We supply ready-wired airframes to firms that build freight and survey systems around them. They have asked for a large FPV quadcopter, delivered test-run and without batteries.

1. Volume is 300 a year. Making cost is to stay under 1,100 euros each.
2. It is of the 18-inch class and takes stock 18 x 10 three-blade propellers with a 6 mm bore and two 3 mm drive holes 15 mm apart.
3. It carries 7 kg, strapped underneath with 20 mm webbing.
4. Full thrust is at least twice the take-off weight, packs and load included.
5. Power comes from our customers' two 12-cell packs in parallel: 44.4 V nominal, 50.4 V fresh. Each weighs 1.9 kg, is 70 mm wide and 190 mm long, and has an XT90 plug. Packs are strapped on and changed from above without tools.
6. Without packs it weighs no more than 3.7 kg.
7. The turning propellers stay within a square of 1.2 m, the customers' landing box.
8. It carries these units: a 19 mm camera with M2 side screws; a 5.8 GHz video transmitter, 37 mm square with M3 holes on a 30.5 mm square, and its 190 mm antenna; a 915 MHz receiver with a T antenna; an 18 mm satellite module; a 12 mm buzzer.
9. The pilot can set the camera by hand from 20° down to 40° up.
10. Customers can fit another flight controller of the usual 30.5 mm hole pattern.
11. A motor can be changed in the field with hand tools and no soldering.
12. It flies in dry weather only.

The maker is a small drone firm with mills, lathes, routers, a laser and printers. It buys from moulders, casters, extruders, platers, board assemblers and the motor-parts trade.

---

**What 14 kg in the air asks of each rotor**

I allow 3.6 kg for the aircraft. With 3.8 kg of packs and 7 kg of load it takes off at 14.4 kg, or 141 N. Each rotor then carries 35 N in hover and must reach 71 N for twice the weight. I set full thrust at 80 N a rotor, which gives 320 / 141 = 2.3. The estimate for an 18 x 10 propeller there is 6,250 rpm and 2.4 N m. Hover takes about 2.4 x 35 / 80 = 1.05 N m.

**How far apart the motors stand**

The 1.2 m box would allow motors 743 mm apart each way, a diagonal of 1,050 mm. That lengthens the free arm from 304 to 429 mm. Bending grows by 1.4 times and flex by 2.8, for gaps between discs that nobody needs. In a square layout, discs that just touch would need a diagonal of 646 mm. I take 800 mm, with the arms 47° from the cross axis. The discs clear each other by 89 mm across and 128 mm lengthwise, and sweep 1,003 by 1,042 mm.

**Packs above, load below**

With packs and load both underneath, every pack change would disturb the load. So the packs lie side by side on a top plate, between the discs, and the load hangs from the bottom plate. The electronics fill the 30 mm storey between. The top plate is a star whose points stand on posts on the arms. At rest the blade tips stand about 11 mm above those points.

**A flat frame, in carbon where it bends**

A 20 mm tube with a 1.5 mm wall has twice the second moment of my arm, but it needs clamps, a motor platform and a seat for the leads. A flat arm is one routed piece, and turned over it fits the opposite hand. It is 10 mm thick and 22 mm wide beyond the root. Full thrust stresses it most across the pair of bolt holes at 86 mm: 80 N x 314 mm over 360 mm³ is 70 MPa.

The material is a choice between carbon-epoxy plate at about 60 GPa and phenolic laminate at about 10 GPa. The price aim speaks for phenolic, but it is too soft for the arms. As a bare cantilever a phenolic arm would lift its motor by 80 x 304³ / (3 x 10,000 x 1,833) = 41 mm at full thrust. It would also lean it inward by 80 x 304² / (2 x 10,000 x 1,833) = 0.20 rad, which takes about 9 mm of the 11 mm between the blade tips and the battery plate. With 0.47 kg of motor and propeller at its end it would swing at about 10 Hz, where the flight controller has to work. And 70 MPa leaves little for fatigue in phenolic.

So the arms and the two plates that clamp them are carbon, cut with fibres along the arms. Flex and lean fall to a sixth, 7 mm and 0.03 rad, which takes about 1.5 mm at the blade tips. The swing rises to 10 x √6 = 24 Hz, and 70 MPa is far below the 500 MPa or so at which such plate breaks. The battery plate stays phenolic, which costs less, insulates and lets radio through.

**Holding the arm roots**

The roots lie between two 3 mm plates. Bolts alone would let an arm shift in its clearance holes, so two 5 mm dowels locate each arm and three M4 bolts only clamp it. The plates work as flanges 13 mm apart: 80 N x 326 mm / 13 mm is 2 kN, or 1 kN a dowel. On 5 x 3 mm of plate that is 67 MPa. The dowel holes are reamed, tight in the middle plate and sliding in the arms and bottom plate.

**A direct-drive motor built round a bought kit**

A gearbox would add mass and wear, so each propeller sits directly on an outrunner. The stator, 58 by 15 mm, and its 28 magnets are bought. At 200 rpm/V the torque constant is 0.048 N m/A, so the 2.4 N m peak takes 50 A and hover 22 A. Hover stays below the rated 1.2 N m.

The base, bell cap and spacer are turned from 7075 aluminium, the shaft from 42CrMo4 and the flux ring from mild steel. These are round parts that need true seats, and 1,200 of each a year don't pay for casting tools. The air gap is 0.5 mm. Two 688 bearings carry the shaft. The lower one sits under a step, so that thrust presses it home. The upper one slides on a wave washer that gives about 20 N of preload. Two pins in the cap drive the propeller, and an M6 locknut clamps it.

**One power board in the middle**

Four controllers on the arms would each need battery and signal leads. One 88 by 118 mm board needs them once, and sits on the 30.5 mm stack screws. At full throttle a motor draws about (2.4 x 654 + 50² x 0.076) / 44.4 = 40 A from the packs; I allow 41 A. That makes 82 A in each of two sockets, whose 90 A rating is for short peaks. How long they bear 82 A without overheating has to be tested. The board measures each socket's current with its own shunt. From 85 A in either, it eases all four motors back together, so that neither socket passes 90 A. The transistors are rated at 100 V and the eight capacitors at 63 V, against 50.4 V on fresh packs. Two milled aluminium sinks cool the upper twelve transistors through soft pads. The other twelve that four three-phase bridges need aren't in the model yet; their place and cooling must be worked out.

The carbon plate below conducts, so a 0.5 mm FR4 sheet is taped to it under the power board. It reaches 6 mm past the board on all sides.

The flight controller stands above on silicone grommets. A regulator module makes 12 V for it and for the video transmitter.

**Small holders without moulds**

The tail holder, two front holders, camera cheeks and lead saddle are printed in PA12 powder. At 300 to 600 a year, moulds would eat into the price aim. Printing also gives the tail, front and camera holders slit sleeves that spring onto the 6 mm posts, so no screws fix them to the frame. The posts are aluminium bar tapped M3 at both ends. The front pockets lie beyond the star's points, where the satellite module sees the sky.

**Leads that let a motor go**

Three 14 AWG leads run along each arm to an MR60 plug, then under a PVC channel to the motor. The channel snaps onto a taped tray and peels off by hand. The 10 AWG battery leads are tied to the saddle, so a tug doesn't reach their pads. The camera and video leads pass through its arches.

**Order of assembly and service**

- Nuts, dowels, stack screws and short posts go into the middle plate, then the arms and bottom plate.
- Long posts and trays follow, then the motors, each balanced and run on the bench.
- Next come the insulating sheet, regulator, video transmitter and lead saddle, then the power board with its leads soldered, the flight controller, the holders and the camera.
- The battery plate goes on and gets its label, and its sockets are screwed in from above. The propellers go on last. Each finished aircraft must then be test-run before delivery.
- To reach the boards, take out twelve plate screws and four socket screws.

**Check against the brief**

The aircraft can't be released without the twelve missing transistors, and the pack fuses and legs called for below.

1. Cost: not costed. One arm shape, bought motor kits and mould-free holders serve it; carbon for the arms and two plates works against it. The legs, pack fuses and missing transistors come on top. All parts and work must be priced against the 1,100 euros before release.
2. Propellers: met, with a 6 mm stud and two 3 mm pins 15 mm apart.
3. 7 kg load: missed, as the aircraft can't stand or land over a load. The rotors can lift it, and the carbon arms flex 7 mm at full thrust. Their swing, at 24 Hz by estimate, must be tried on a tether before the frame flies free. The 20 mm webbing fits the bottom plate's 26 mm slots.
4. Thrust: 2.3 times the weight by estimate; to be tested.
5. Packs: met. Each has 72 mm between strap slots for its 70 mm width, and its 190 mm length ends 5 mm short of the label. Straps and plugs are undone by hand from above. Both sockets are live once one pack is plugged in, so packs must be within 0.5 V of each other. An uneven share would use up the sockets' 8 A margin, so the power board eases the throttle off before either passes 90 A. The motor rail has no fuse, so a short could start a fire; a fuse for each pack, sized above 90 A, has to be worked out. The packs' plugs need to be anti-spark, which customers have yet to confirm. A label between the packs and the sockets tells customers to pull both packs before plugging in new ones, and to measure those first.
6. Mass: 3.57 kg by estimate, with 0.16 kg of leads; to be weighed. The legs, the pack fuses and the missing transistors with their cooling share the 0.13 kg left.
7. Box: met, 1,003 by 1,042 mm.
8. Units: met; each has its mount. Radio range needs a test, as the T antenna lies 11 mm behind the carbon middle plate.
9. Camera: met, from 23° down to about 49° up, where the lens meets the edge of the battery plate's notch.
10. Flight controller pattern: met for the holes and screws; another board's sockets may need new leads.
11. Motor change: met. Peel the channel, pull the plug and undo four screws from below.
12. Dry weather: met, with shielded bearings and open boards. Rain would reach both.

There is no landing gear. The aircraft stands on bolt heads 2.2 mm high, so with a load on it needs a cradle. It could tip on its load with propellers turning, so it must get legs taller than the load, whose height customers must give. The legs' height, spread and fixing have to be worked out from that, within what the fuses and transistors leave of the 0.13 kg.

design.py (build123d, millimetres) builds the pieces and their assembly, and ends with product, the parts list, where each made piece names the folder of its shop programs. Its other words: bodies: what moves as one, the first standing still; joins: how the copies of a body hold; joints: a tree, each at 0 in the pose drawn; holds_by: the pair that keeps a setting, or hand, or load; flexible: thin and springy; cables: drawn only; order: each copy with the way it comes from, and how far; show: about six seconds of the product at work; in_place: wound, tied or threaded where it sits; carries: the load of its use; yearly: how many are made in a year; spec: the ratings, loads, sizes and flows of such a product; drives: what moves each axis; tools: tool points with their payload; balances: it walks, flies, swims or balances. Part 1 of 2:

FILE: design.py
"""18-inch heavy-lift FPV quadcopter. The nose points to +y; it stands on the heads of its arm bolts."""
import math

from build123d import *


# ---- Frame
LAMINATE, CARBON_PLATE = "phenolic laminate", "T700 carbon and epoxy, 0/90 plies under 3K twill"  # plies run along the arms: in the plates, at 45 degrees to the nose
DIAGONAL, ARM_ANGLE = 800, 47
REACH = DIAGONAL / 2
PLATE_T, ARM_T, POST_H, POST_D = 3, 10, 30, 6
Z_BOTTOM = 2.2  # the height of an M4 button head
Z_ARM = Z_BOTTOM + PLATE_T
Z_ARM_TOP = Z_ARM + ARM_T
Z_DECK = Z_ARM_TOP + PLATE_T
Z_TOP = Z_DECK + POST_H
Z_ROOF = Z_TOP + PLATE_T
PRINT_ROOM = 0.3  # what a printed face keeps clear of its neighbour
CLEAR = {2: 2.2, 2.5: 2.7, 3: 3.4, 4: 4.5}
CLINCH_HOLE = {3: 4.2, 4: 5.4}
QUARTERS = [(1, 1), (-1, 1), (-1, -1), (1, -1)]
CORNERS = ["front right", "front left", "rear left", "rear right"]

ROOT_HALF, ROOT_START, ROOT_GAP = 15, 7, 0.1  # the roots butt against each other
ARM_EDGE = [(96, ROOT_HALF), (112, 11), (190, 11), (REACH - 38, 10), (REACH - 10, 17), (REACH + 12, 17), (REACH + 41, 2)]
ARM_BOLTS = [(62, 0), (86, 8), (86, -8)]  # along and across the arm, clear of the speed controller
BOLT_HOLE = 4.2  # the bolts only clamp
ARM_DOWELS = [(36, 0), (74, 0)]
DOWEL_D, DOWEL_TIGHT, DOWEL_FREE = 5, 4.98, 5.03  # reamed tight in the middle plate, free in arm and bottom plate
STAR_R = 174
INNER_POST, END_POST = (50, 88), (22, 173)
POST_THREAD, TAP_ROOM = 8, 2
KNURL_L = 12
STACK, HEAD_ROOM = 30.5, 7  # the standard 30.5 mm FPV stack
CLAMP_R, CLAMP_HALF = 96, 15  # where the centre plates end on each arm
STRAP_W, STRAP_L = 4, 30
PAYLOAD_SLOT, PAYLOAD_SLOT_L = 37, 26
DECK_HALF = 28
DECK_WINDOWS = [(50, 26, 24), (142, 30, 28), (-148, 20, 28)]  # place along y, width, length

STAR_POINT = [(67, 107), (106, 126), (118, 134), (125, 128), (122, 112), (84, 40)]
NOSE_EDGE, NOSE_NOTCH, NOTCH_R = [(19, 178), (27, 178), (26, 143)], (0, 161), 20
TAIL_EDGE = [(49, -143), (51, -161), (28, -171), (26, -178), (18, -178), (11, -166)]
POINT_WINDOWS = [[(84, 57), (105, 97), (100, 101), (77, 76)], [(64, 82), (92, 106), (87, 112), (57, 93)]]
NOSE_WINDOW = [(38, 99), (47, 96), (62, 104), (38, 126)]
TAIL_WINDOW = [(38, -99), (50, -96), (63, -106), (44, -139), (38, -139)]
LEAD_WINDOW = [(26, -24), (37, -18), (37, 18), (26, 24)]
SLANT_SLOTS = [((13, 60), (44, 36)), ((40, 78), (67, 53)), ((53, 23), (53, 42)), ((31, 75), (31, 128))]
SLOT_W = 5
STRAP_ROWS, STRAP_PITCH, STRAP_SINGLE = (-76, 0, 76), 42, 55
VENTS = [((10, 71), 7), ((41, 56), 4)]
RECESS = [(16, -70), (26, -70), (26, -126), (16, -126), (16, -114), (19, -109), (19, -87), (16, -82)]
RECESS_DEPTH = 1
CUTTER_R = 1.6  # the least inside radius in a plate

CHANNEL_FROM, CHANNEL_L, CHANNEL_W, CHANNEL_H, CHANNEL_WALL = 236, 122, 16, 7, 0.8
BARB, BARB_Z, BARB_GRIP, TRAY_H, TRAY_INSIDE = 0.4, 0.7, 0.15, 2.2, 11.8  # the channel snaps over its tray and stays sprung, with 9 N a side
PLUG_R, PLUG_L, PLUG_W, PLUG_H, PLUG_PITCH, PLUG_MOUTH = 209, 19, 17, 8, 5, 4  # MR60
TIE_R, TIE_W, TIE_T = 137, 3, 1

# ---- Motor, heights from the arm's top face
BELL_D, BELL_LOW, RING_TOP, RIM_TOP, HUB_TOP = 66, 6, 27, 30, 38
SPOKES, WINDOW_IN, WINDOW_OUT, SPOKE_W, SPOKE_FLARE, WINDOW_R = 5, 12, 29.3, 3.5, 12, 2.2
MOTOR_PCD, FLANGE_D, FLANGE_T, PILOT_D, PILOT_H, ARM_BORE = 30, 38, 6, 20, 1.5, 20.2
TUBE_D, TUBE_TOP, SHOULDER_D, STEP_D = 22, 26, 25, 14.4
BEARING_BORE, BEARING_D, BEARING_W, INNER_RING_D, BEARING_LOW = 8, 16, 5, 10.6, 1  # 688
BEARING_HIGH = TUBE_TOP - BEARING_W
# The lower bearing is fast in the base and takes the thrust. The upper one slides in its seat, on a wave washer of 40 N/mm:
# 20 N of preload, and 4 N more or less for each 0.1 that spacer and shoulders are off
WAVE_BORE, WAVE_D, WAVE_T, WAVE_FREE, WAVE_ROOM, WAVES = 12.5, 15.8, 0.2, 1.5, 1, 3
SPACER_D, SPACER_NECK = 14, 3.5  # its belly keeps the spacer within 0.2 of the axis until the shaft is in
STATOR_D, STATOR_H, STATOR_Z, SLOTS, YOKE_D, TOOTH_W, SHOE_T, SLOT_MOUTH = 58, 15, 10, 24, 34, 3, 1.2, 1.8
COIL_IN, COIL_OUT, END_TURN, TAIL_R = 18.5, 27, 2.4, 24
POLES, MAGNET_W, MAGNET_T, AIR_GAP, RIB_H = 28, 5.6, 2, 0.5, 1.5
MAGNET_R = STATOR_D / 2 + AIR_GAP
RING_BORE = 2 * (MAGNET_R + MAGNET_T)
MAGNET_TOP = STATOR_Z + STATOR_H
CAP_FLOOR, CAP_FLOOR_D, CAP_EAVE = 31, 30, 28.5
COLLAR_D, WASHER_T, SHAFT_SHORT, END_THREAD = 10.4, 1.5, 0.5, 9
PRESS, LIGHT_PRESS, SLIP, GLUE = 0.03, 0.01, 0.01, 0.04
STUD_D, STUD_THREAD, SHAFT_TOP = 6, 12, 62
PIN_D, PIN_L, PIN_R, PIN_PROUD = 3, 10, 7.5, 4
# Each rotor is spun on a balancing machine and trimmed in two planes to ISO 21940 G6.3, 1.3 g mm in all.
# Putty goes on the rim under a spoke and on the ring under the magnets, as much and where the machine shows
PUTTY = (1.2, 6, 2)

# ---- Propeller, a stock 18 x 10 inch that comes balanced; heights from its seat
HUB_D, HUB_H, HUB_BORE, HUB_EDGE, ROOT_BLEND, BLADES = 22, 13, 6.02, 2, 1, 3
DRIVE_HOLE, DRIVE_DEPTH = 3.1, 10  # the usual hub: a 6 mm bore, and two 3 mm holes 15 mm apart
# radius, leading edge y and z, trailing edge y and z, thickness
BLADE = [(4, 8.5, 8.5, -8.5, 3.5, 8.5), (16, 9.5, 13, -11.5, 2.5, 5.5), (30, 12.5, 17, -16.5, 0, 4.2), (52, 15.5, 20, -20, -1.5, 4), (74, 17.5, 20.5, -19, 1, 3.8),
         (96, 18.5, 20, -17.5, 4.5, 3.5), (118, 18.5, 19.5, -16, 7.5, 3.2), (140, 17.5, 18.5, -14.5, 9, 2.9), (162, 15.5, 17, -13.5, 10, 2.5),
         (184, 12.5, 15.5, -12.5, 10.5, 2.1), (206, 8, 14, -12, 10.5, 1.7), (228, 2, 12.5, -11, 10, 1.3)]
CAMBER, EDGE_LAND = 0.04, 0.9
CHORD_STEPS = [0, 0.03, 0.11, 0.24, 0.41, 0.6, 0.8, 1]
HANDS = [-1, 1, -1, 1]  # 1 turns anticlockwise from above
BLADE_ANGLES = [208, 208, 215, 202]
SPOKE_ANGLE = 46

# ---- Board stack
ESC_W, ESC_L, ESC_T, ESC_CORNER, FC_SIZE, FC_T, FC_CORNER, BOARD_HOLE = 88, 118, 2.8, 5, 40, 1.6, 4, 4
GROMMET_D, GROMMET_LOW, GROMMET_HIGH, CLINCH_H, NUT_H = 6.4, 5, 2, 1.5, 2.4
Z_ESC = Z_DECK + CLINCH_H + GROMMET_LOW
Z_ESC_TOP = Z_ESC + ESC_T
Z_STACK_NUT = Z_ESC_TOP + GROMMET_HIGH
Z_FC = Z_STACK_NUT + NUT_H + GROMMET_LOW
Z_FC_TOP = Z_FC + FC_T
SHEET_T, SHEET_MARGIN = 0.5, 6  # insulation under the speed controller, and how far it reaches past the board
PHASE_PITCH, PHASE_PAD_X, FET_X, FET_SIZE = 11, 40.8, 30, (11.7, 9.9, 2.3)  # TOLL package
PHASE_Y = [PHASE_PITCH * (k + 0.5) for k in range(3)]
PLUS_PAD, MINUS_PAD, FEED_PAD = (3.5, -45), (15.5, -54), (12, 56)
SINK_W, SINK_L, SINK_BASE, SINK_H, SINK_FINS, FIN_T = 12, 82, 2.5, 5, 4, 1.5  # low enough for a USB plug to pass over it
FOOT_L, FOOT_THREAD, FOOT_DRILL = 5, 4, 5.2
SINK_SCREW = (SINK_L - FOOT_L) / 2
PAD_T, PAD_SQUEEZE = 2, 0.5  # it presses with 40 N; sink and board bow by 0.11 together, which leaves 0.39 on the middle transistors
# Two capacitors end each motor's row. The bridges draw 22 A rms of ripple in hover and 34 A at most; the eight bear 37 A at 24 kHz
CAP_D, CAP_H, CAP_SEAT, CAP_X, CAP_Y = 10, 16.8, (10.3, 10.3, 2.5), (26.5, 37.5), 51
LEAD_Z, SADDLE_Y, SADDLE_HALF, SADDLE_W, ARCH_X, ARCH_W, PEG_X = (33, 30.5), -80, 23, 6, 9, 6, 17  # the plus and the minus leads on their saddle
SOCKET_H, SOCKET_DEPTH, SOCKET_WALL, SOCKET_PLUG = 2.9, 4.25, 0.5, 2  # JST SH, 1 mm pitch
SUPPLY_BODY, SUPPLY_TONGUE, LATCH_W, LATCH_T, CATCH_X = (4.05, 8.25, 3.85), (3, 6.3, 2.5), 3, 0.4, -2.6  # JST GH, 1.25 mm pitch, latched
USB_SIZE, USB_AT = (7.4, 9, 3.2), (-FC_SIZE / 2, -4)  # USB type C
# name: poles, middle of the mouth, the way it faces in degrees. Only radio and satellite share a plug, and both have the same pins and 5 V
ESC_SOCKET = (8, (0, ESC_L / 2 - 0.8), 90)
FC_EDGE = FC_SIZE / 2 - 0.8
FC_SOCKETS = {"esc": (8, (-5, FC_EDGE), 90), "video": (6, (5, -FC_EDGE), -90), "radio": (4, (-5, -FC_EDGE), -90),
              "satellite": (4, (FC_EDGE, 4), 0), "buzzer": (2, (-FC_EDGE, 7), 180)}
SUPPLY_SOCKET = (4, (6, FC_EDGE), 90)
REGULATOR, REGULATOR_Y = (22, 32, 9), 102
VTX, VTX_Y, VTX_FINS, PORT_Z = (37, 37, 9), -108, 7, 3.5
MIPI_PLUG, MIPI_DEPTH, MIPI_D = (9, 5, 2), 3, 2.5  # the camera's 20-way micro-coaxial lead

# ---- Tail
XT_X, XT_Y, XT_W, XT_D, XT_PROUD, XT_LOW, XT_SCREWS, XT_FLANGE, XT_PITCH, XT_CUP = 23.5, -155, 22.5, 11, 3, 13, 32, 3, 11, 3  # XT90E-M
XT_PIN_BACK = 2  # the pins end under the shroud's rim
LABEL, LABEL_Y = (30, 44, 0.2), -122  # between the packs and their sockets
TAIL_HALF, TAIL_FRONT, TAIL_REAR, TAIL_LOW, TAIL_EAVE, TAIL_TOP, WALL = 16.5, -168, -196, 20.5, 32, 46, 2
SLEEVE_D, SLEEVE_FROM, SLEEVE_TO = 10, 22, 44.5
SLEEVE_GRIP, SLEEVE_SLIT, SLEEVE_WEB, LIGHT_SLEEVE_D = 0.1, 1, 3, 9  # slit sleeves spring open on their posts and slide on with about 20 N each
ANTENNA_LEAN, SMA_UP = 50, 11  # above the horizontal; up the slope from the eave
SMA_D, SMA_PITCH, SMA_AF, SMA_TIP, SMA_FLANGE, SMA_SCREWS = 6.35, 0.706, 8, 9.5, (16.5, 6.5, 1.6), 12.2  # SMA, 1/4-36, with the two-hole flange
SMA_TAIL, SMA_HOLE, BOSS_D, BOSS_H, BOSS_PILOT = (4, 6), 4.6, 5.5, 6, 1.75
STALK_D, ANTENNA_L, ANTENNA_CAP = 3.6, 196, (15, 17)
DIPOLE_Y, DIPOLE_Z, DIPOLE_L, DIPOLE_D, DIPOLE_HUB, EAR_D, EAR_W, EAR_HOLE, EAR_SLIT = -189, 17.6, 144, 1.4, 4.4, 8, 3.5, 4.8, 1.6
RECEIVER, RECEIVER_Y = (18, 11, 3.5), -178

# ---- Nose
HOLDER_TOP = Z_TOP - PRINT_ROOM
HOLDER_PLAN = [(104, 21), (168, 15), (208, 12)]
HOLDER_SIDE = [(104, 35), (170, 31), (174, Z_ARM_TOP), (187, Z_ARM_TOP), (208, 35), (208, 45), (190, HOLDER_TOP), (104, HOLDER_TOP)]
TUNNEL_W, TUNNEL_TOP, POCKET_R, POCKET, POCKET_FLOOR, POCKET_SLIT, POCKET_SLIT_R = 18, 25, 196, 18.6, 39, 2.5, 198
POCKET_FROM, WIRE_WAY, WIRE_Y = 183, (7.5, 6.5), 7  # room for a lead behind its module, and a window that its plug passes
SATELLITE, BUZZER = (18, 18, 6), (12, 6.5)
CAMERA_W, CAMERA_L, CAMERA_Y, LENS_D, LENS_L, CHEEK_T, PIVOT_HOLE = 19, 16, 164, 14, 12, 4, 2.5  # a 19 mm micro camera
Z_CAMERA = Z_DECK + POST_H / 2

PHASE_D, BATTERY_D = 3.6, 5.5  # 14 and 10 AWG silicone wire
BASE = (Align.CENTER, Align.CENTER, Align.MIN)
HANG = (Align.CENTER, Align.CENTER, Align.MAX)


def on_arm(along, across=0):
    """A place on the front right arm, in the frame's x and y."""
    c, s = math.cos(math.radians(ARM_ANGLE)), math.sin(math.radians(ARM_ANGLE))
    return along * c - across * s, along * s + across * c


def fourfold(*points):
    return [(sx * x, sy * y) for sx, sy in QUARTERS for x, y in points]


def flipped(points, sx=1, sy=1):
    return [(sx * x, sy * y) for x, y in points]


def both_sides(half):
    """A closed outline from its right half, given from nose to tail."""
    return half + flipped(half[::-1], sx=-1)


def rounded(points, radius):
    """A face through the points, with every corner rounded."""
    area = sum(a[0] * b[1] - b[0] * a[1] for a, b in zip(points, points[1:] + points[:1]))
    face = Face(Wire.make_polygon(points if area > 0 else points[::-1]))
    return face.fillet_2d(radius, face.vertices()) if radius else face


def turned(profile):
    """The half section of a round piece, from (radius, z) points."""
    return Plane.XZ * rounded(profile, 0)


STACK_HOLES = fourfold((STACK / 2, STACK / 2))
BOLT_HOLES = fourfold(*(on_arm(*p) for p in ARM_BOLTS))
DOWEL_HOLES = fourfold(*(on_arm(*p) for p in ARM_DOWELS))
STAR_POSTS, INNER_POSTS, END_POSTS = fourfold(on_arm(STAR_R)), fourfold(INNER_POST), fourfold(END_POST)
MOTOR_HOLES = fourfold((MOTOR_PCD / 2 / math.sqrt(2),) * 2)
VTX_HOLES = [(x, y + VTX_Y) for x, y in STACK_HOLES]
XT_PLACES = [(XT_X, XT_Y), (-XT_X, XT_Y)]
XT_HOLES = [(x + s * XT_SCREWS / 2, y) for x, y in XT_PLACES for s in (1, -1)]
FET_PLACES = fourfold(*((FET_X, y) for y in PHASE_Y))
SINK_HOLES = fourfold((FET_X, SINK_SCREW))
CAP_PLACES = fourfold(*((x, CAP_Y) for x in CAP_X))
SMA_HOLES = [(SMA_SCREWS / 2, 0), (-SMA_SCREWS / 2, 0)]
SADDLE_HOLES = [(s * x, SADDLE_Y) for s in (1, -1) for x in (PEG_X, SADDLE_HALF + TIE_T / 2)]
CLAMP_END = [on_arm(CLAMP_R, CLAMP_HALF), on_arm(CLAMP_R, -CLAMP_HALF)]


# ---------------------------------------------------------------- Frame
def make_arm():
    """Drawn for the front right corner; turned over, it fits the front left."""
    left, right = math.tan(math.radians(90 - ARM_ANGLE)), math.tan(math.radians(ARM_ANGLE))
    root = [(ROOT_GAP + ROOT_HALF / right, -ROOT_HALF), (ROOT_GAP + ROOT_START, -ROOT_START * right),
            (ROOT_GAP + ROOT_START, ROOT_START * left), (ROOT_GAP + ROOT_HALF / left, ROOT_HALF)]
    stack = Vector(STACK / 2, STACK / 2).rotate(Axis.Z, -ARM_ANGLE)
    with BuildPart() as arm:
        with BuildSketch() as plan:
            add(rounded(root + ARM_EDGE + flipped(ARM_EDGE[::-1], sy=-1), 0))
            fillet(plan.vertices().filter_by_position(Axis.X, CLAMP_R / 2, REACH + 20), 20)
            fillet(plan.vertices().group_by(Axis.X)[-1], 2)
            with Locations(*ARM_BOLTS):
                Circle(BOLT_HOLE / 2, mode=Mode.SUBTRACT)
            with Locations(*ARM_DOWELS):
                Circle(DOWEL_FREE / 2, mode=Mode.SUBTRACT)
            with Locations(*((REACH + x, y) for x, y in MOTOR_HOLES)):
                Circle(CLEAR[4] / 2, mode=Mode.SUBTRACT)
            with Locations((STAR_R, 0)):
                Circle(CLEAR[3] / 2, mode=Mode.SUBTRACT)
            # room for the head of a stack screw
            SlotCenterPoint((0, stack.Y), stack, HEAD_ROOM, mode=Mode.SUBTRACT)
            with Locations((REACH, 0)):
                Circle(ARM_BORE / 2, mode=Mode.SUBTRACT)
        extrude(amount=ARM_T)
    return arm.part


def make_bottom_plate():
    """Clamps the arm roots from below and takes the payload's straps"""
    quarter = [on_arm(48, CLAMP_HALF), *CLAMP_END, on_arm(50, -CLAMP_HALF)]
    with BuildPart() as plate:
        with BuildSketch():
            add(rounded(both_sides(quarter + flipped(quarter[::-1], sy=-1)), 6))
            with PolarLocations(PAYLOAD_SLOT, 4):
                SlotOverall(PAYLOAD_SLOT_L, STRAP_W, rotation=90, mode=Mode.SUBTRACT)
            with Locations(*BOLT_HOLES):
                Circle(BOLT_HOLE / 2, mode=Mode.SUBTRACT)
            with Locations(*DOWEL_HOLES):
                Circle(DOWEL_FREE / 2, mode=Mode.SUBTRACT)
        extrude(amount=PLATE_T)
    return plate.part


def make_middle_plate():
    """Clamps the arm roots from above and carries the electronics from nose to tail."""
    end, shoulder = END_POST[1] + 5, INNER_POST[1] + 9
    quarter = [(DECK_HALF, end), (DECK_HALF, shoulder + 15), (DECK_HALF + 12, shoulder), (INNER_POST[0] + 6, shoulder), on_arm(CLAMP_R, 6), CLAMP_END[1], on_arm(64, -CLAMP_HALF)]
    with BuildPart() as plate:
        with BuildSketch():
            add(rounded(both_sides(quarter + flipped(quarter[::-1], sy=-1)), 5))
            for y, width, length in DECK_WINDOWS:
                with Locations((0, y)):
                    RectangleRounded(width, length, 4, mode=Mode.SUBTRACT)
            with Locations((0, VTX_Y)):
                RectangleRounded(20, 20, 4, mode=Mode.SUBTRACT)
            with Locations(*BOLT_HOLES):
                Circle(CLINCH_HOLE[4] / 2, mode=Mode.SUBTRACT)
            with Locations(*DOWEL_HOLES):
                Circle(DOWEL_TIGHT / 2, mode=Mode.SUBTRACT)
            with Locations(*STACK_HOLES):
                Circle(CLINCH_HOLE[3] / 2, mode=Mode.SUBTRACT)
            with Locations(*INNER_POSTS, *END_POSTS, *VTX_HOLES, *SADDLE_HOLES):
                Circle(CLEAR[3] / 2, mode=Mode.SUBTRACT)
        extrude(amount=PLATE_T)
    return plate.part


COUNTERSINK_D = 6.9


def make_battery_plate():
    with BuildPart() as plate:
        with BuildSketch() as plan:
            add(rounded([NOSE_NOTCH, *both_sides(NOSE_EDGE + STAR_POINT + flipped(STAR_POINT[::-1], sy=-1) + TAIL_EDGE)], 0))
            fillet(plan.vertices().filter_by(lambda v: abs(v.X) > 1), 3)
            fillet(plan.vertices().filter_by(lambda v: abs(v.X) < 1), NOTCH_R)
            for sx, sy in QUARTERS:
                for window in POINT_WINDOWS:
                    add(rounded(flipped(window, sx, sy), CUTTER_R), mode=Mode.SUBTRACT)
                for ends in SLANT_SLOTS:
                    a, b = flipped(ends, sx, sy)
                    SlotCenterPoint(((a[0] + b[0]) / 2, (a[1] + b[1]) / 2), b, SLOT_W, mode=Mode.SUBTRACT)
            for sx in (1, -1):
                for window in (NOSE_WINDOW, TAIL_WINDOW, LEAD_WINDOW):
                    add(rounded(flipped(window, sx), 2.5), mode=Mode.SUBTRACT)
            with Locations(*((x, k * STRAP_PITCH) for x in STRAP_ROWS for k in (-1, 0, 1)), (STRAP_SINGLE, 0), (-STRAP_SINGLE, 0)):
                SlotOverall(STRAP_L, STRAP_W, rotation=90, mode=Mode.SUBTRACT)
            for place, d in VENTS:
                with Locations(*fourfold(place)):
                    Circle(d / 2, mode=Mode.SUBTRACT)
            with Locations(*XT_PLACES):
                RectangleRounded(XT_W + 0.4, XT_D + 0.4, 4.2, mode=Mode.SUBTRACT)
            with Locations(*XT_HOLES):
                Circle(CLEAR[2.5] / 2, mode=Mode.SUBTRACT)
            with Locations(*STAR_POSTS, *END_POSTS):
                Circle(CLEAR[3] / 2, mode=Mode.SUBTRACT)
        extrude(amount=PLATE_T)
        with BuildSketch(Plane.XY.offset(PLATE_T)):
            for sx in (1, -1):
                add(rounded(flipped(RECESS, sx), CUTTER_R))
        extrude(amount=-RECESS_DEPTH, mode=Mode.SUBTRACT)
        with Locations(*((x, y, PLATE_T) for x, y in INNER_POSTS)):  # flush screws under the battery
            CounterSinkHole(CLEAR[3] / 2, COUNTERSINK_D / 2, counter_sink_angle=90)
    return plate.part


def make_post(height):
    with BuildPart() as post:
        Cylinder(POST_D / 2, height, align=BASE)
        chamfer(post.edges().filter_by(GeomType.CIRCLE), 0.3)
        for plane in (Plane.XY, Plane((0, 0, height), z_dir=(0, 0, -1))):
            with Locations(plane):
                Cylinder(1.5, POST_THREAD, align=BASE, mode=Mode.SUBTRACT)
                Cylinder(1.25, POST_THREAD + TAP_ROOM, align=BASE, mode=Mode.SUBTRACT)
    return post.part


def make_short_post():
    return make_post(POST_H)


def make_long_post():
    return make_post(POST_H + PLATE_T)


CHANNEL_OUT, CHANNEL_IN, CHANNEL_CEILING = CHANNEL_W / 2, CHANNEL_W / 2 - CHANNEL_WALL, CHANNEL_H - CHANNEL_WALL
CHANNEL_SECTION = both_sides([(CHANNEL_OUT - 1, CHANNEL_H), (CHANNEL_OUT, CHANNEL_H - 1), (CHANNEL_OUT, 0), (CHANNEL_IN, 0), (CHANNEL_IN - BARB, BARB_Z),
                              (CHANNEL_IN, BARB_Z + BARB), (CHANNEL_IN, CHANNEL_CEILING - 0.5), (CHANNEL_IN - 0.5, CHANNEL_CEILING)])
BEAD_OUT, BEAD_Z = CHANNEL_IN + BARB_GRIP, BARB_Z + BARB
TRAY_SECTION = both_sides([(TRAY_INSIDE / 2, CHANNEL_WALL), (TRAY_INSIDE / 2, TRAY_H), (BEAD_OUT - 0.5, TRAY_H), (BEAD_OUT, BEAD_Z + 0.2), (BEAD_OUT, BEAD_Z),
                           (BEAD_OUT - BARB, BEAD_Z - BARB), (BEAD_OUT - BARB, 0)])


def make_trunking(section):
    with BuildPart() as trunking:
        with BuildSketch(Plane.YZ):
            add(rounded(section, 0))
        extrude(amount=CHANNEL_L)
    return trunking.part


def make_arm_channel():
    """Keeps the motor leads out of the propeller and carries no load. It peels off its tray by hand, so that a motor comes away with its plug on."""
    return make_trunking(CHANNEL_SECTION)


def make_channel_tray():
    """Taped to the arm; the leads are laid into it from above"""
    return make_trunking(TRAY_SECTION)


# ---------------------------------------------------------------- Motor
LEAD_IN, SEAT_R, SLIDE_R = 0.3, (BEARING_D - LIGHT_PRESS) / 2, (BEARING_D + SLIP) / 2
WAVE_SEAT = BEARING_HIGH - WAVE_ROOM
BASE_FOOT = [(PILOT_D / 2 - LEAD_IN, -PILOT_H), (PILOT_D / 2, LEAD_IN - PILOT_H), (PILOT_D / 2, 0), (FLANGE_D / 2 - 0.5, 0), (FLANGE_D / 2, 0.5)]
BASE_OUTSIDE = [(FLANGE_D / 2, FLANGE_T), (SHOULDER_D / 2, FLANGE_T), (SHOULDER_D / 2, STATOR_Z),
                ((TUBE_D - GLUE) / 2, STATOR_Z), ((TUBE_D - GLUE) / 2, TUBE_TOP - 0.5), ((TUBE_D - GLUE) / 2 - 0.5, TUBE_TOP)]
BASE_UPPER_SEAT = [(SLIDE_R + LEAD_IN, TUBE_TOP), (SLIDE_R, TUBE_TOP - LEAD_IN), (SLIDE_R, WAVE_SEAT), (STEP_D / 2, WAVE_SEAT)]
BASE_LOWER_SEAT = [(SEAT_R + LEAD_IN, -PILOT_H), (SEAT_R, LEAD_IN - PILOT_H), (SEAT_R, BEARING_LOW + BEARING_W), (STEP_D / 2, BEARING_LOW + BEARING_W)]


def make_motor_base():
    with BuildPart() as base:
        revolve(turned(BASE_FOOT + BASE_OUTSIDE + BASE_UPPER_SEAT + BASE_LOWER_SEAT[::-1]), Axis.Z)
        with Locations(*MOTOR_HOLES):
            Cylinder(2, FLANGE_T, align=BASE, mode=Mode.SUBTRACT)
    return base.part


SPIGOT_R, RIB_LOW = (RING_BORE + PRESS) / 2, MAGNET_TOP - RIB_H
CAP_TOP = [(HUB_D / 2, HUB_TOP), (WINDOW_OUT + 1, RIM_TOP + 0.8), (BELL_D / 2 - 0.8, RIM_TOP + 0.8), (BELL_D / 2, RIM_TOP)]
CAP_SPIGOT = [(SPIGOT_R - LEAD_IN, RIB_LOW), (SPIGOT_R, RIB_LOW + LEAD_IN), (SPIGOT_R, RING_TOP), (BELL_D / 2, RING_TOP)]
CAP_INSIDE = [(MAGNET_R, RIB_LOW), (MAGNET_R, CAP_EAVE), (CAP_FLOOR_D / 2, CAP_FLOOR), (BEARING_BORE / 2 + LEAD_IN, CAP_FLOOR),
              (BEARING_BORE / 2, CAP_FLOOR + LEAD_IN), (BEARING_BORE / 2, HUB_TOP)]
MAGNET_SLOT = MAGNET_W + 0.1
PIN_PLACES, PIN_HOLE = [(PIN_R, 0), (-PIN_R, 0)], PIN_D - LIGHT_PRESS


def bell_window():
    """The opening between two spokes, which widen toward the rim."""
    half, rim = 180 / SPOKES, WINDOW_OUT + 2
    edge = [Vector(x, -w / 2).rotate(Axis.Z, half) for x, w in ((WINDOW_IN - 3, SPOKE_W - 1), (rim, SPOKE_FLARE))]
    with BuildSketch() as window:
        Circle(WINDOW_OUT)
        Circle(WINDOW_IN, mode=Mode.SUBTRACT)
        side = [(p.X, p.Y) for p in edge]
        add(rounded(side + [(2 * rim, 0)] + flipped(side[::-1], sy=-1), 0), mode=Mode.INTERSECT)
        fillet(window.vertices().filter_by(lambda v: abs(v.Y) > 1), WINDOW_R)
    return window.face()


def make_bell_cap():
    window = bell_window()
    with BuildPart() as cap:
        revolve(turned(CAP_TOP + CAP_SPIGOT[::-1] + CAP_INSIDE), Axis.Z)
        with BuildSketch(Plane.XY.offset(RIB_LOW)):
            with PolarLocations(0, SPOKES, SPOKE_ANGLE):
                add(window)
            with Locations(*PIN_PLACES):
                Circle(PIN_HOLE / 2)
        extrude(amount=HUB_TOP, mode=Mode.SUBTRACT)
        with BuildSketch(Plane.XY.offset(RIB_LOW)):  # the ribs left between these slots space the magnets
            with PolarLocations(MAGNET_R + MAGNET_T / 2, POLES):
                Rectangle(2 * MAGNET_T, MAGNET_SLOT)
        extrude(amount=RIB_H, mode=Mode.SUBTRACT)
    return cap.part


def make_flux_ring():
    with BuildPart() as ring:
        with BuildSketch(Plane.XY.offset(BELL_LOW)):
            Circle(BELL_D / 2)
            Circle(RING_BORE / 2, mode=Mode.SUBTRACT)
        extrude(amount=RING_TOP - BELL_LOW)
        chamfer(ring.edges().filter_by(GeomType.CIRCLE), LEAD_IN)
    return ring.part


SHAFT_LOW, SEAT_TOP, JOURNAL_D = BEARING_LOW + SHAFT_SHORT, HUB_TOP - 0.5, BEARING_BORE - SLIP
SHAFT_JOURNAL = [(JOURNAL_D / 2 - LEAD_IN, SHAFT_LOW), (JOURNAL_D / 2, SHAFT_LOW + LEAD_IN), (JOURNAL_D / 2, TUBE_TOP), (COLLAR_D / 2, TUBE_TOP)]
SHAFT_STUD = [(STUD_D / 2 - 0.7, SHAFT_TOP), (STUD_D / 2, SHAFT_TOP - 0.7), (STUD_D / 2, SEAT_TOP), (BEARING_BORE / 2 - LEAD_IN, SEAT_TOP),
              ((BEARING_BORE + PRESS) / 2, SEAT_TOP - 0.8), ((BEARING_BORE + PRESS) / 2, CAP_FLOOR), (COLLAR_D / 2, CAP_FLOOR)]


def make_motor_shaft():
    with BuildPart() as shaft:
        revolve(turned([(0, SHAFT_LOW), *SHAFT_JOURNAL, *SHAFT_STUD[::-1], (0, SHAFT_TOP)]), Axis.Z)
        with Locations((0, 0, SHAFT_LOW)):
            Cylinder(2, END_THREAD, align=BASE, mode=Mode.SUBTRACT)
            Cylinder(1.65, END_THREAD + TAP_ROOM, align=BASE, mode=Mode.SUBTRACT)
    return shaft.part


def make_ring(bore, outside, height):
    with BuildPart() as ring:
        Cylinder(outside / 2, height, align=BASE)
        Hole(bore / 2)
    return ring.part


SPACER_BORE, SPACER_L = BEARING_BORE + 0.2, BEARING_HIGH - BEARING_LOW - BEARING_W
SPACER_END = [(COLLAR_D / 2, 0), (COLLAR_D / 2, SPACER_NECK), (SPACER_D / 2 - LEAD_IN, SPACER_NECK), (SPACER_D / 2, SPACER_NECK + LEAD_IN)]


def make_bearing_spacer():
    """Alike at both ends."""
    half = [(SPACER_BORE / 2, LEAD_IN), (SPACER_BORE / 2 + LEAD_IN, 0), *SPACER_END]
    with BuildPart() as spacer:
        revolve(turned(half + [(r, SPACER_L - z) for r, z in half[::-1]]), Axis.Z)
    return spacer.part


def make_wave_washer():
    """At its free height, about z = 0."""
    turns = [2 * math.pi * k / (8 * WAVES) for k in range(8 * WAVES)]
    rims = [Edge.make_spline([Vector(d / 2 * math.cos(t), d / 2 * math.sin(t), (WAVE_FREE - WAVE_T) / 2 * math.cos(WAVES * t) - WAVE_T / 2) for t in turns], periodic=True)
            for d in (WAVE_BORE, WAVE_D)]
    with BuildPart() as washer:
        extrude(Face.make_surface_from_curves(*rims), WAVE_T, dir=(0, 0, 1))
    return washer.part


def make_putty(wall, z):
    """A dab inside the wall of this radius."""
    thick, length, height = PUTTY
    with BuildPart() as putty:
        with BuildSketch(Plane.XY.offset(z)):
            Circle(wall)
            Circle(wall - thick, mode=Mode.SUBTRACT)
            Rectangle(BELL_D, length, align=(Align.MIN, Align.CENTER), mode=Mode.INTERSECT)
        extrude(amount=height)
    return putty.part


def make_end_washer():
    return make_ring(CLEAR[4], COLLAR_D, WASHER_T)


def make_stator_core():
    with BuildPart() as core:
        with BuildSketch(Plane.XY.offset(STATOR_Z)):
            Circle(STATOR_D / 2)
            Circle(STATOR_D / 2 - SHOE_T, mode=Mode.SUBTRACT)
            with PolarLocations(STATOR_D / 2, SLOTS, 180 / SLOTS):
                Rectangle(4 * SHOE_T, SLOT_MOUTH, mode=Mode.SUBTRACT)
            with PolarLocations((STATOR_D + YOKE_D) / 4 - SHOE_T / 2, SLOTS):
                Rectangle((STATOR_D - YOKE_D) / 2, TOOTH_W)
            Circle(YOKE_D / 2)
            Circle(TUBE_D / 2, mode=Mode.SUBTRACT)
        extrude(amount=STATOR_H)
    return core.part


TAIL_Y, TAIL_Z = [-PHASE_D - 0.2, 0, PHASE_D + 0.2], 2.6


def make_stator_winding():
    """A coil on every tooth, the ring of their links, and three sleeved tails."""
    with BuildPart() as coil:
        for r in (COIL_IN, COIL_OUT):
            width = 2 * math.pi * r / SLOTS - 0.6
            with BuildSketch(Plane((r, 0, STATOR_Z + STATOR_H / 2), x_dir=(0, 1, 0), z_dir=(1, 0, 0))):
                RectangleRounded(width, STATOR_H + 2 * END_TURN, width / 2 - 0.3)
        loft()
        with Locations((0, 0, STATOR_Z)):
            Box(STATOR_D, TOOTH_W, STATOR_H, align=BASE, mode=Mode.SUBTRACT)
    with BuildPart() as winding:
        with PolarLocations(0, SLOTS):
            add(coil.part)
        low = STATOR_Z - END_TURN - 0.6
        revolve(turned([(TAIL_R - 4, low), (TAIL_R, low), (TAIL_R, low + 1.5), (TAIL_R - 4, low + 1.5)]), Axis.Z)
        with Locations(*((2 - TAIL_R, y, TAIL_Z - PHASE_D / 2) for y in TAIL_Y)):
            Cylinder(PHASE_D / 2, low + 0.3 - TAIL_Z + PHASE_D / 2, align=BASE)
    return winding.part


def make_magnet():
    with BuildPart() as magnet:
        with BuildSketch(Plane.XY.offset(STATOR_Z)):
            Circle((RING_BORE - GLUE) / 2)
            Circle(MAGNET_R, mode=Mode.SUBTRACT)
            Rectangle(BELL_D, MAGNET_W, align=(Align.MIN, Align.CENTER), mode=Mode.INTERSECT)
        extrude(amount=STATOR_H)
    return magnet.part


# ---------------------------------------------------------------- Propeller
def blade_line(row, side, hand):
    """Points from the leading to the trailing edge: on the blade's back (1), its face (-1) or midway (0)."""
    r, y0, z0, y1, z1, thick = row
    chord = math.hypot(y1 - y0, z1 - z0)
    rise = (thick * chord / (y0 - y1) - EDGE_LAND) / 2
    return [Vector(r, hand * (y0 + (y1 - y0) * u), z0 + (z1 - z0) * u + 4 * CAMBER * chord * u * (1 - u) + side * (EDGE_LAND / 2 + rise * 2.6 * math.sqrt(u) * (1 - u)))
            for u in CHORD_STEPS]


def smooth(points):
    return Edge.make_spline(points, parameters=list(range(len(points))))


def blade_section(row, hand):
    back, face = blade_line(row, 1, hand), blade_line(row, -1, hand)[::-1]
    return Face(Wire([smooth(back), Edge.make_line(back[-1], face[0]), smooth(face), Edge.make_line(face[-1], back[0])]))


def make_propeller(hand):
    with BuildPart() as blade:
        loft([blade_section(row, hand) for row in BLADE])
    with BuildPart() as propeller:
        Cylinder(HUB_D / 2, HUB_H, align=BASE)
        fillet(propeller.edges().sort_by(Axis.Z)[-1], HUB_EDGE)
        with PolarLocations(0, BLADES):
            add(blade.part)
        fillet(propeller.edges(Select.NEW).filter_by(GeomType.BSPLINE), ROOT_BLEND)
        with Locations(*PIN_PLACES):
            Cylinder(DRIVE_HOLE / 2, DRIVE_DEPTH, align=BASE, mode=Mode.SUBTRACT)
        Hole(HUB_BORE / 2)
    return propeller.part


def make_anticlockwise_propeller():
    return make_propeller(1)


def make_clockwise_propeller():
    return make_propeller(-1)


# ---------------------------------------------------------------- Printed holders
LEAN = math.radians(ANTENNA_LEAN)
SMA_PLANE = Plane((0, TAIL_REAR + SMA_UP * math.sin(LEAN), TAIL_EAVE + SMA_UP * math.cos(LEAN)), x_dir=(1, 0, 0), z_dir=(0, -math.cos(LEAN), math.sin(LEAN)))


def sleeve(outside, web, slit):
    """The section of a sleeve round a post, on a web of this length toward -x; its slit points this many degrees from +x."""
    with BuildSketch() as section:
        Circle(outside / 2)
        Rectangle(web, SLEEVE_WEB, align=(Align.MAX, Align.CENTER))
        Circle((POST_D - SLEEVE_GRIP) / 2, mode=Mode.SUBTRACT)
        Rectangle(outside, SLEEVE_SLIT, rotation=slit, align=(Align.MIN, Align.CENTER), mode=Mode.SUBTRACT)
    return section.sketch


def make_tail_holder():
    """Carries both antennas and houses the receiver; open toward the nose."""
    ridge = TAIL_REAR + (TAIL_TOP - TAIL_EAVE) * math.tan(LEAN)
    grip = sleeve(SLEEVE_D, END_POST[0] - TAIL_HALF + 1, 90)
    with BuildPart() as holder:
        with BuildSketch(Plane.YZ):
            add(rounded([(TAIL_FRONT, TAIL_LOW), (TAIL_REAR, TAIL_LOW), (TAIL_REAR, TAIL_EAVE), (ridge, TAIL_TOP), (TAIL_FRONT, TAIL_TOP)], 0))
        extrude(amount=TAIL_HALF, both=True)
        offset(amount=-WALL, openings=holder.faces().sort_by(Axis.Y)[-1], kind=Kind.INTERSECTION)
        with Locations((0, TAIL_FRONT, Z_DECK)):
            Box(2 * TAIL_HALF, 10, TAIL_LOW - Z_DECK, align=(Align.CENTER, Align.MAX, Align.MIN))
        with BuildSketch(Plane.XY.offset(SLEEVE_FROM)):
            with Locations((END_POST[0], -END_POST[1])):
                add(grip)
            mirror(about=Plane.YZ)
        extrude(amount=SLEEVE_TO - SLEEVE_FROM)
        with BuildSketch(Plane.YZ.offset(TAIL_HALF - EAR_W), Plane.YZ.offset(-TAIL_HALF)):
            with Locations((DIPOLE_Y, DIPOLE_Z)):
                Circle(EAR_D / 2)
                Rectangle(EAR_D, EAR_D / 2, align=(Align.CENTER, Align.MIN))
                Circle(EAR_HOLE / 2, mode=Mode.SUBTRACT)
                Rectangle(EAR_SLIT, EAR_D, align=(Align.CENTER, Align.MAX), mode=Mode.SUBTRACT)  # lets the antenna's lead pass
        extrude(amount=EAR_W)
        with Locations(SMA_PLANE):
            Cylinder(SMA_HOLE / 2, 2 * WALL + 1, mode=Mode.SUBTRACT)
            with Locations(*SMA_HOLES):  # the flange's screws take the torque of the antenna's nut
                Cylinder(BOSS_D / 2, BOSS_H, align=HANG)
                Cylinder(BOSS_PILOT / 2, BOSS_H, align=HANG, mode=Mode.SUBTRACT)
        with Locations((0, DIPOLE_Y, TAIL_LOW)):  # for the T antenna's lead
            Cylinder(2.5, 2 * WALL + 1, mode=Mode.SUBTRACT)
    return holder.part


def make_front_holder():
    """A fairing under a front point of the star; it straddles the motor leads and ends in an open pocket."""
    (start, wide), (knee, narrow), _ = HOLDER_PLAN
    bulkhead, roof = POCKET_FROM - WALL, Z_TOP - WALL
    grip = sleeve(LIGHT_SLEEVE_D, bulkhead - STAR_R + 1, 0)
    with BuildPart() as holder:
        with BuildSketch():
            add(rounded(HOLDER_PLAN + flipped(HOLDER_PLAN[::-1], sy=-1), 3))
        extrude(amount=Z_TOP)
        with BuildSketch(Plane.XZ):
            add(rounded(HOLDER_SIDE, 0))
        extrude(amount=2 * wide, both=True, mode=Mode.INTERSECT)
        with BuildSketch():  # hollow from below
            room = [(start - 1, wide - 3), (knee, narrow - WALL), (bulkhead, narrow - WALL - 1)]
            add(rounded(room + flipped(room[::-1], sy=-1), 0))
        extrude(amount=roof, mode=Mode.SUBTRACT)
        with Locations((STAR_R, 0)):
            Box(REACH / 4, TUNNEL_W, TUNNEL_TOP, align=BASE, mode=Mode.SUBTRACT)
            Cylinder(POST_D / 2 + PRINT_ROOM, Z_TOP, align=BASE, mode=Mode.SUBTRACT)
        with BuildSketch(Plane((STAR_R, 0, TUNNEL_TOP), x_dir=(-1, 0, 0), z_dir=(0, 0, 1))):
            add(grip)
        extrude(amount=roof - TUNNEL_TOP - 1)
        with BuildSketch(Plane.XY.offset(POCKET_FLOOR)):
            with Locations((POCKET_FROM, 0)):
                RectangleRounded(POCKET_R + POCKET / 2 - POCKET_FROM, POCKET, 1, align=(Align.MIN, Align.CENTER))
            with Locations((POCKET_SLIT_R, 0)):
                Rectangle(POCKET_SLIT, 2 * wide)
        extrude(amount=Z_TOP, mode=Mode.SUBTRACT)
        with BuildSketch(Plane.YZ.offset(bulkhead)):  # wire ways
            with Locations((0, POCKET_FLOOR + WIRE_WAY[1] / 2)), GridLocations(POCKET - WIRE_WAY[0], 0, 2, 1):
                Rectangle(*WIRE_WAY)
        extrude(amount=POCKET_R - bulkhead, mode=Mode.SUBTRACT)
    return holder.part


def make_camera_cheek():
    """Drawn about the camera's axis; turned over, it fits the left post"""
    x, y = END_POST[0], END_POST[1] - CAMERA_Y
    grip = sleeve(LIGHT_SLEEVE_D, x - CAMERA_W / 2, 0)
    with BuildPart() as cheek:
        with BuildSketch():
            with Locations((x, y)):
                add(grip)
        extrude(amount=POST_H / 2 - PRINT_ROOM, both=True)
        with BuildSketch(Plane.YZ.offset(CAMERA_W / 2)):
            add(rounded([(-6, -4), (y, -POST_H / 2 + 2), (y, POST_H / 2 - 2), (-6, 4)], 1))
            Circle(PIVOT_HOLE / 2, mode=Mode.SUBTRACT)
        extrude(amount=CHEEK_T)
    return cheek.part


LEAD_SEATS = [(pad[0], z) for pad, z in zip((PLUS_PAD, MINUS_PAD), LEAD_Z)]


def make_lead_saddle():
    """Takes the pull of the battery leads off their pads; it is set down over the video and camera leads, which lie in its arches"""
    with BuildPart() as saddle:
        with BuildSketch(Plane.XZ):
            add(rounded(both_sides([LEAD_SEATS[0], (SADDLE_HALF, LEAD_Z[1] - 1), (SADDLE_HALF, Z_DECK)]), 0))
            with Locations(*both_sides(LEAD_SEATS)):
                Circle(BATTERY_D / 2, mode=Mode.SUBTRACT)
            with Locations((ARCH_X, Z_DECK), (-ARCH_X, Z_DECK)):
                RectangleRounded(ARCH_W, 14, 2, mode=Mode.SUBTRACT)
        extrude(amount=SADDLE_W / 2, both=True)
        with Locations((PEG_X, 0, Z_DECK), (-PEG_X, 0, Z_DECK)):
            Cylinder(CLEAR[3] / 2 - 0.3, PLATE_T - 0.5, align=HANG)
    return saddle.part


# ---------------------------------------------------------------- Boards
def make_speed_controller():
    with BuildPart() as board:
        with BuildSketch():
            RectangleRounded(ESC_W, ESC_L, ESC_CORNER)
            with Locations(*STACK_HOLES):
                Circle(BOARD_HOLE / 2, mode=Mode.SUBTRACT)
            with Locations(*SINK_HOLES):
                Circle(CLEAR[2] / 2, mode=Mode.SUBTRACT)
        extrude(amount=ESC_T)
    return board.part


def make_board_sheet():
    """Taped to the carbon middle plate, to insulate it from the speed controller; the press nuts stand in its holes"""
    with BuildPart() as sheet:
        with BuildSketch():
            RectangleRounded(ESC_W + 2 * SHEET_MARGIN, ESC_L + 2 * SHEET_MARGIN, ESC_CORNER)
            with Locations(*STACK_HOLES):
                Circle(3.5, mode=Mode.SUBTRACT)
            with Locations(*fourfold(on_arm(*ARM_BOLTS[0]))):
                Circle(4.3, mode=Mode.SUBTRACT)
        extrude(amount=SHEET_T)
    return sheet.part


def make_flight_controller():
    with BuildPart() as board:
        with BuildSketch():
            RectangleRounded(FC_SIZE, FC_SIZE, FC_CORNER)
            with Locations(*STACK_HOLES):
                Circle(BOARD_HOLE / 2, mode=Mode.SUBTRACT)
        extrude(amount=FC_T)
    return board.part


SINK_UNDER = FET_SIZE[2] + PAD_T - PAD_SQUEEZE
FIN_PITCH = (SINK_W - FIN_T) / (SINK_FINS - 1)
FIN_GAPS = [FIN_PITCH * (k - (SINK_FINS - 2) / 2) for k in range(SINK_FINS - 1)]


def make_heat_sink():
    """Bridges one row of the switching transistors, on two tapped feet. Its fins run lengthwise, with the air, and make it a beam."""
    with BuildPart() as sink:
        Box(SINK_W, SINK_L, SINK_UNDER + SINK_H, align=BASE)
        Box(SINK_W, SINK_L - 2 * FOOT_L, SINK_UNDER, align=BASE, mode=Mode.SUBTRACT)
        with Locations(*((x, 0, SINK_UNDER + SINK_BASE) for x in FIN_GAPS)):
            Box(FIN_PITCH - FIN_T, SINK_L, SINK_H, align=BASE, mode=Mode.SUBTRACT)
        with Locations((0, SINK_SCREW), (0, -SINK_SCREW)):
            Cylinder(1, FOOT_THREAD, align=BASE, mode=Mode.SUBTRACT)
            Cylinder(0.8, FOOT_DRILL, align=BASE, mode=Mode.SUBTRACT)
    return sink.part


PAD_SIZE = (SINK_W - 1, 2 * PHASE_Y[-1] + PHASE_PITCH)


def make_thermal_pad():
    with BuildPart() as pad:
        with BuildSketch():
            RectangleRounded(*PAD_SIZE, 1)
        extrude(amount=PAD_T)
    return pad.part


# ---------------------------------------------------------------- Bought parts
def make_block(size, corner=0.5):
    with BuildPart() as block:
        with BuildSketch():
            RectangleRounded(size[0], size[1], corner)
        extrude(amount=size[2])
    return block.part


def make_screw(d, length, head):
    """head: its (radius, z) points, outward from the shank and back to the top."""
    top = head[-1][1]
    with BuildPart() as screw:
        revolve(turned([(0, -length), (0.39 * d, -length), (d / 2, 0.12 * d - length), *head, (0, top)]), Axis.Z)
        with BuildSketch(Plane.XY.offset(top)):
            RegularPolygon(d / 3, 6, major_radius=False)
        extrude(amount=-0.35 * d, mode=Mode.SUBTRACT)
    return screw.part


def make_button_screw(d, length):
    r, k = 0.95 * d, 0.55 * d
    return make_screw(d, length, [(d / 2, 0), (r, 0), (r, 0.15 * k), (0.9 * r, 0.4 * k), (0.7 * r, 0.75 * k), (0.44 * r, k)])


def make_cap_screw(d, length):
    return make_screw(d, length, [(d / 2, 0), (0.95 * d, 0), (0.95 * d, d)])


def make_tapping_screw(d, length):
    r, k = 0.95 * d, 0.83 * d
    with BuildPart() as screw:
        revolve(turned([(0, -length), (0.1 * d, -length), (d / 2, 0.8 * d - length), (d / 2, 0), (r, 0), (r, 0.6 * k), (0.67 * r, k), (0, k)]), Axis.Z)
        with BuildSketch(Plane.XY.offset(k)):
            Rectangle(d, d / 5)
            Rectangle(d / 5, d)
        extrude(amount=-k / 2, mode=Mode.SUBTRACT)
    return screw.part


def make_hex_screw(d, length, flats, height):
    with BuildPart() as screw:
        with BuildSketch():
            RegularPolygon(flats / 2, 6, major_radius=False)
        extrude(amount=height)
        Cylinder(d / 2, length, align=HANG)
        chamfer(screw.edges().sort_by(Axis.Z)[0], 0.12 * d)
    return screw.part


def make_countersunk_screw(d, length):
    return make_screw(d, length, [(d / 2, -0.62 * d), (1.12 * d, 0)])


def make_nut(d, flats, height, crown=0.0):
    with BuildPart() as nut:
        with BuildSketch():
            RegularPolygon(flats / 2, 6, major_radius=False)
        extrude(amount=height)
        if crown:
            with Locations((0, 0, height)):
                Cone(0.47 * flats, 0.4 * flats, crown, align=BASE)
        Hole(d / 2)
    return nut.part


def make_press_nut(d, outside, height):
    with BuildPart() as nut:
        Cylinder(outside / 2, height, align=BASE)
        Cylinder(CLINCH_HOLE[d] / 2, 0.9, align=HANG)
        Hole(d / 2)
    return nut.part


def make_pin(d, length):
    with BuildPart() as pin:
        Cylinder(d / 2, length, align=BASE)
        chamfer(pin.edges().filter_by(GeomType.CIRCLE), d / 10)
    return pin.part


def make_outer_ring():
    """With its balls and shields, which stand back from the faces."""
    bore, shield, outside = INNER_RING_D / 2 + 0.05, BEARING_D / 2 - 1.2, BEARING_D / 2
    with BuildPart() as ring:
        revolve(turned([(bore, 0.3), (shield, 0.3), (shield, 0), (outside, 0), (outside, BEARING_W), (shield, BEARING_W), (shield, BEARING_W - 0.3), (bore, BEARING_W - 0.3)]), Axis.Z)
    return ring.part

def make_grommet(board):
    """z = 0 is the board's underside."""
    r, waist = GROMMET_D / 2, BOARD_HOLE / 2
    with BuildPart() as grommet:
        revolve(turned([(1.5, -GROMMET_LOW), (r, -GROMMET_LOW), (r, 0), (waist, 0), (waist, board), (r, board), (r, board + GROMMET_HIGH), (1.5, board + GROMMET_HIGH)]), Axis.Z)
    return grommet.part


def make_motor_plug():
    """One half of an MR60 pair with its grey sheath; x = 0 is the mating face."""
    with BuildPart() as plug:
        with BuildSketch(Plane.YZ):
            with Locations((0, PLUG_H / 2)):
                RectangleRounded(PLUG_W, PLUG_H, 3)
        extrude(amount=PLUG_L)
        with BuildSketch(*(Plane.YZ.offset(x) for x in range(2, PLUG_L // 2, 2))):  # finger grooves, up to the plain sheath
            with Locations((0, PLUG_H / 2)):
                Rectangle(2 * PLUG_W, 2 * PLUG_H)
                RectangleRounded(PLUG_W - 0.8, PLUG_H - 0.8, 2.6, mode=Mode.SUBTRACT)
        extrude(amount=1, mode=Mode.SUBTRACT)
        with BuildSketch(Plane.YZ.offset(PLUG_L)):
            with Locations(*((k * PLUG_PITCH, PLUG_H / 2) for k in (-1, 0, 1))):
                Circle(PHASE_D / 2 + 0.3)
        extrude(amount=-PLUG_MOUTH, mode=Mode.SUBTRACT)
    return plug.part


def make_tie(half_outline, head):
    """A cable tie drawn tight round this section; its head hangs under the point head."""
    inside = rounded(both_sides(half_outline), 0)
    with BuildPart() as tie:
        with BuildSketch(Plane.XZ):
            add(inside)
            offset(amount=TIE_T)
            add(inside, mode=Mode.SUBTRACT)
        extrude(amount=TIE_W / 2, both=True)
        with Locations((head[0], 0, head[1] - TIE_T / 2)):
            Box(4.5, TIE_W + 1.5, 3.5, align=HANG)
    return tie.part


def make_cable_tie():
    """Round the arm and its three leads; z = 0 is the arm's top face."""
    half = ARM_EDGE[1][1]
    return make_tie([(1.6 * PHASE_D, PHASE_D + 0.3), (half, 0), (half, -ARM_T)], (2.5 - half, -ARM_T))


def make_saddle_tie():
    """Through the middle plate and over the four battery leads"""
    over = [(x + 1, z + BATTERY_D / 2 - 0.2) for x, z in LEAD_SEATS]
    return make_tie([*over, (SADDLE_HALF, LEAD_Z[1] - 1), (SADDLE_HALF, Z_ARM_TOP)], (0, Z_ARM_TOP))


def make_battery_socket():
    """z = 0 is the battery plate's underside."""
    top = PLATE_T + XT_PROUD
    with BuildPart() as socket:
        with BuildSketch(Plane.XY.offset(-XT_LOW)):
            RectangleRounded(XT_W, XT_D, 4)
        extrude(amount=XT_LOW + top)
        with Locations(*((x, 0, -XT_LOW) for x in (XT_PITCH / 2, -XT_PITCH / 2))):  # solder cups
            Cylinder(3, XT_CUP, align=HANG)
        with BuildSketch():
            SlotOverall(XT_SCREWS + 8, XT_D - 1)
            with GridLocations(XT_SCREWS, 0, 2, 1):
                Circle(1.25, mode=Mode.SUBTRACT)
        extrude(amount=-XT_FLANGE)
        with BuildSketch(Plane.XY.offset(top)):
            RectangleRounded(XT_W - 2, XT_D - 2, 3)
        extrude(amount=-12, mode=Mode.SUBTRACT)
        with Locations((0, 0, top - XT_PIN_BACK)), GridLocations(XT_PITCH, 0, 2, 1):
            Cylinder(2.25, 11, align=HANG)
    return socket.part


def make_capacitor():
    """A can on its square seat."""
    with BuildPart() as capacitor:
        Cylinder(CAP_D / 2, CAP_H, align=BASE)
        fillet(capacitor.edges().sort_by(Axis.Z)[-1], 0.5)
        Box(*CAP_SEAT, align=BASE)
    return capacitor.part


def make_socket(poles):
    """Its mouth is at x = 0 and faces +x."""
    with BuildPart() as socket:
        Box(SOCKET_DEPTH, poles + 2, SOCKET_H, align=(Align.MAX, Align.CENTER, Align.MIN))
        with Locations((0, 0, SOCKET_WALL)):
            Box(3, poles + 1, SOCKET_H - 2 * SOCKET_WALL, align=(Align.MAX, Align.CENTER, Align.MIN), mode=Mode.SUBTRACT)
    return socket.part


def make_signal_plug(poles):
    with BuildPart() as plug:
        Box(SOCKET_PLUG, poles + 2, SOCKET_H, align=(Align.MIN, Align.CENTER, Align.MIN))
        with Locations((0, 0, SOCKET_WALL)):
            Box(3, poles + 1 + PRESS, SOCKET_H - 2 * SOCKET_WALL, align=(Align.MAX, Align.CENTER, Align.MIN))
    return plug.part


def make_supply_socket():
    """Its mouth is at x = 0 and faces +x; a ramp on its roof catches the plug's latch."""
    depth, width, height = SUPPLY_TONGUE
    roof = SUPPLY_BODY[2]
    with BuildPart() as socket:
        Box(*SUPPLY_BODY, align=(Align.MAX, Align.CENTER, Align.MIN))
        with Locations((0, 0, SOCKET_WALL)):
            Box(depth, width + 0.1, height + 0.1, align=(Align.MAX, Align.CENTER, Align.MIN), mode=Mode.SUBTRACT)
        with BuildSketch(Plane.XZ):
            add(rounded([(CATCH_X, roof), (CATCH_X + 4 * LATCH_T, roof), (CATCH_X + LATCH_T, roof + LATCH_T), (CATCH_X, roof + LATCH_T)], 0))
        extrude(amount=LATCH_W / 2, both=True)
    return socket.part


def make_supply_plug():
    depth, width, height = SUPPLY_TONGUE
    hook, tip, root = SUPPLY_BODY[2] + 0.05, CATCH_X - 0.05, SOCKET_PLUG - 0.7
    arm, top = hook + LATCH_T, hook + 2 * LATCH_T
    with BuildPart() as plug:
        with Locations((-depth, 0, SOCKET_WALL)):
            Box(depth + SOCKET_PLUG, width, height, align=(Align.MIN, Align.CENTER, Align.MIN))
        with BuildSketch(Plane.XZ):
            add(rounded([(SOCKET_PLUG, height), (SOCKET_PLUG, top), (tip - 1, top), (tip - 1, arm), (tip - 0.3, hook), (tip, hook), (tip, arm), (root, arm), (root, height)], 0))
        extrude(amount=LATCH_W / 2, both=True)
    return plug.part


def make_camera_plug():
    """y = 0 is the face that it is plugged into; it stands out toward +y."""
    with BuildPart() as plug:
        with Locations((0, -MIPI_DEPTH)):
            Box(MIPI_PLUG[0] + PRESS, *MIPI_PLUG[1:], align=(Align.CENTER, Align.MIN, Align.CENTER))
    return plug.part


def make_usb_socket():
    depth, width, height = USB_SIZE
    with BuildPart() as socket:
        with BuildSketch(Plane.YZ):
            with Locations((0, height / 2)):
                RectangleRounded(width, height, 1.2)
        extrude(amount=depth)
        with BuildSketch(Plane.YZ):
            with Locations((0, height / 2)):
                RectangleRounded(8.3, 2.6, 1)
                Rectangle(6.7, 0.7, mode=Mode.SUBTRACT)
        extrude(amount=6.2, mode=Mode.SUBTRACT)
    return socket.part


VTX_THREAD = 5


def make_video_transmitter():
    with BuildPart() as unit:
        add(make_block(VTX, 3))
        with Locations((0, 0, VTX[2])):
            with GridLocations(3.5, 0, VTX_FINS, 1):
                Box(2, VTX[1], 2.5, align=HANG, mode=Mode.SUBTRACT)
        with Locations(*STACK_HOLES):
            Cylinder(1.5, VTX_THREAD, align=BASE, mode=Mode.SUBTRACT)
        with Locations((-ARCH_X, VTX[1] / 2, PORT_Z)):  # the camera's socket
            Box(MIPI_PLUG[0], 2 * MIPI_DEPTH, MIPI_PLUG[2], mode=Mode.SUBTRACT)
    return unit.part


def make_sma_socket():
    """z = 0 is the outside of the holder's wall."""
    with BuildPart() as socket:
        with BuildSketch():
            SlotOverall(*SMA_FLANGE[:2])
            with Locations(*SMA_HOLES):
                Circle(1.3, mode=Mode.SUBTRACT)
        extrude(amount=SMA_FLANGE[2])
        Cylinder(SMA_D / 2, SMA_TIP, align=BASE)
        Cylinder(SMA_TAIL[0] / 2, SMA_TAIL[1], align=HANG)
    return socket.part


PLUG_TOP, STALK_TOP = SMA_TIP + 7, ANTENNA_L - ANTENNA_CAP[1]


def make_antenna_plug():
    with BuildPart() as plug:
        with BuildSketch(Plane.XY.offset(SMA_TIP - 4.5)):
            RegularPolygon(SMA_AF / 2, 6, major_radius=False)
        extrude(amount=8)
        with Locations((0, 0, PLUG_TOP)):
            Cylinder(3.4, 4, align=HANG)
        with Locations((0, 0, SMA_TIP)):
            Cylinder(SMA_D / 2, SMA_TIP, align=HANG, mode=Mode.SUBTRACT)
    return plug.part


def make_antenna_stalk():
    with BuildPart() as stalk:
        revolve(turned([(0, PLUG_TOP), (3, PLUG_TOP), (2.6, PLUG_TOP + 12), (STALK_D / 2, PLUG_TOP + 15), (STALK_D / 2, STALK_TOP), (0, STALK_TOP)]), Axis.Z)
    return stalk.part
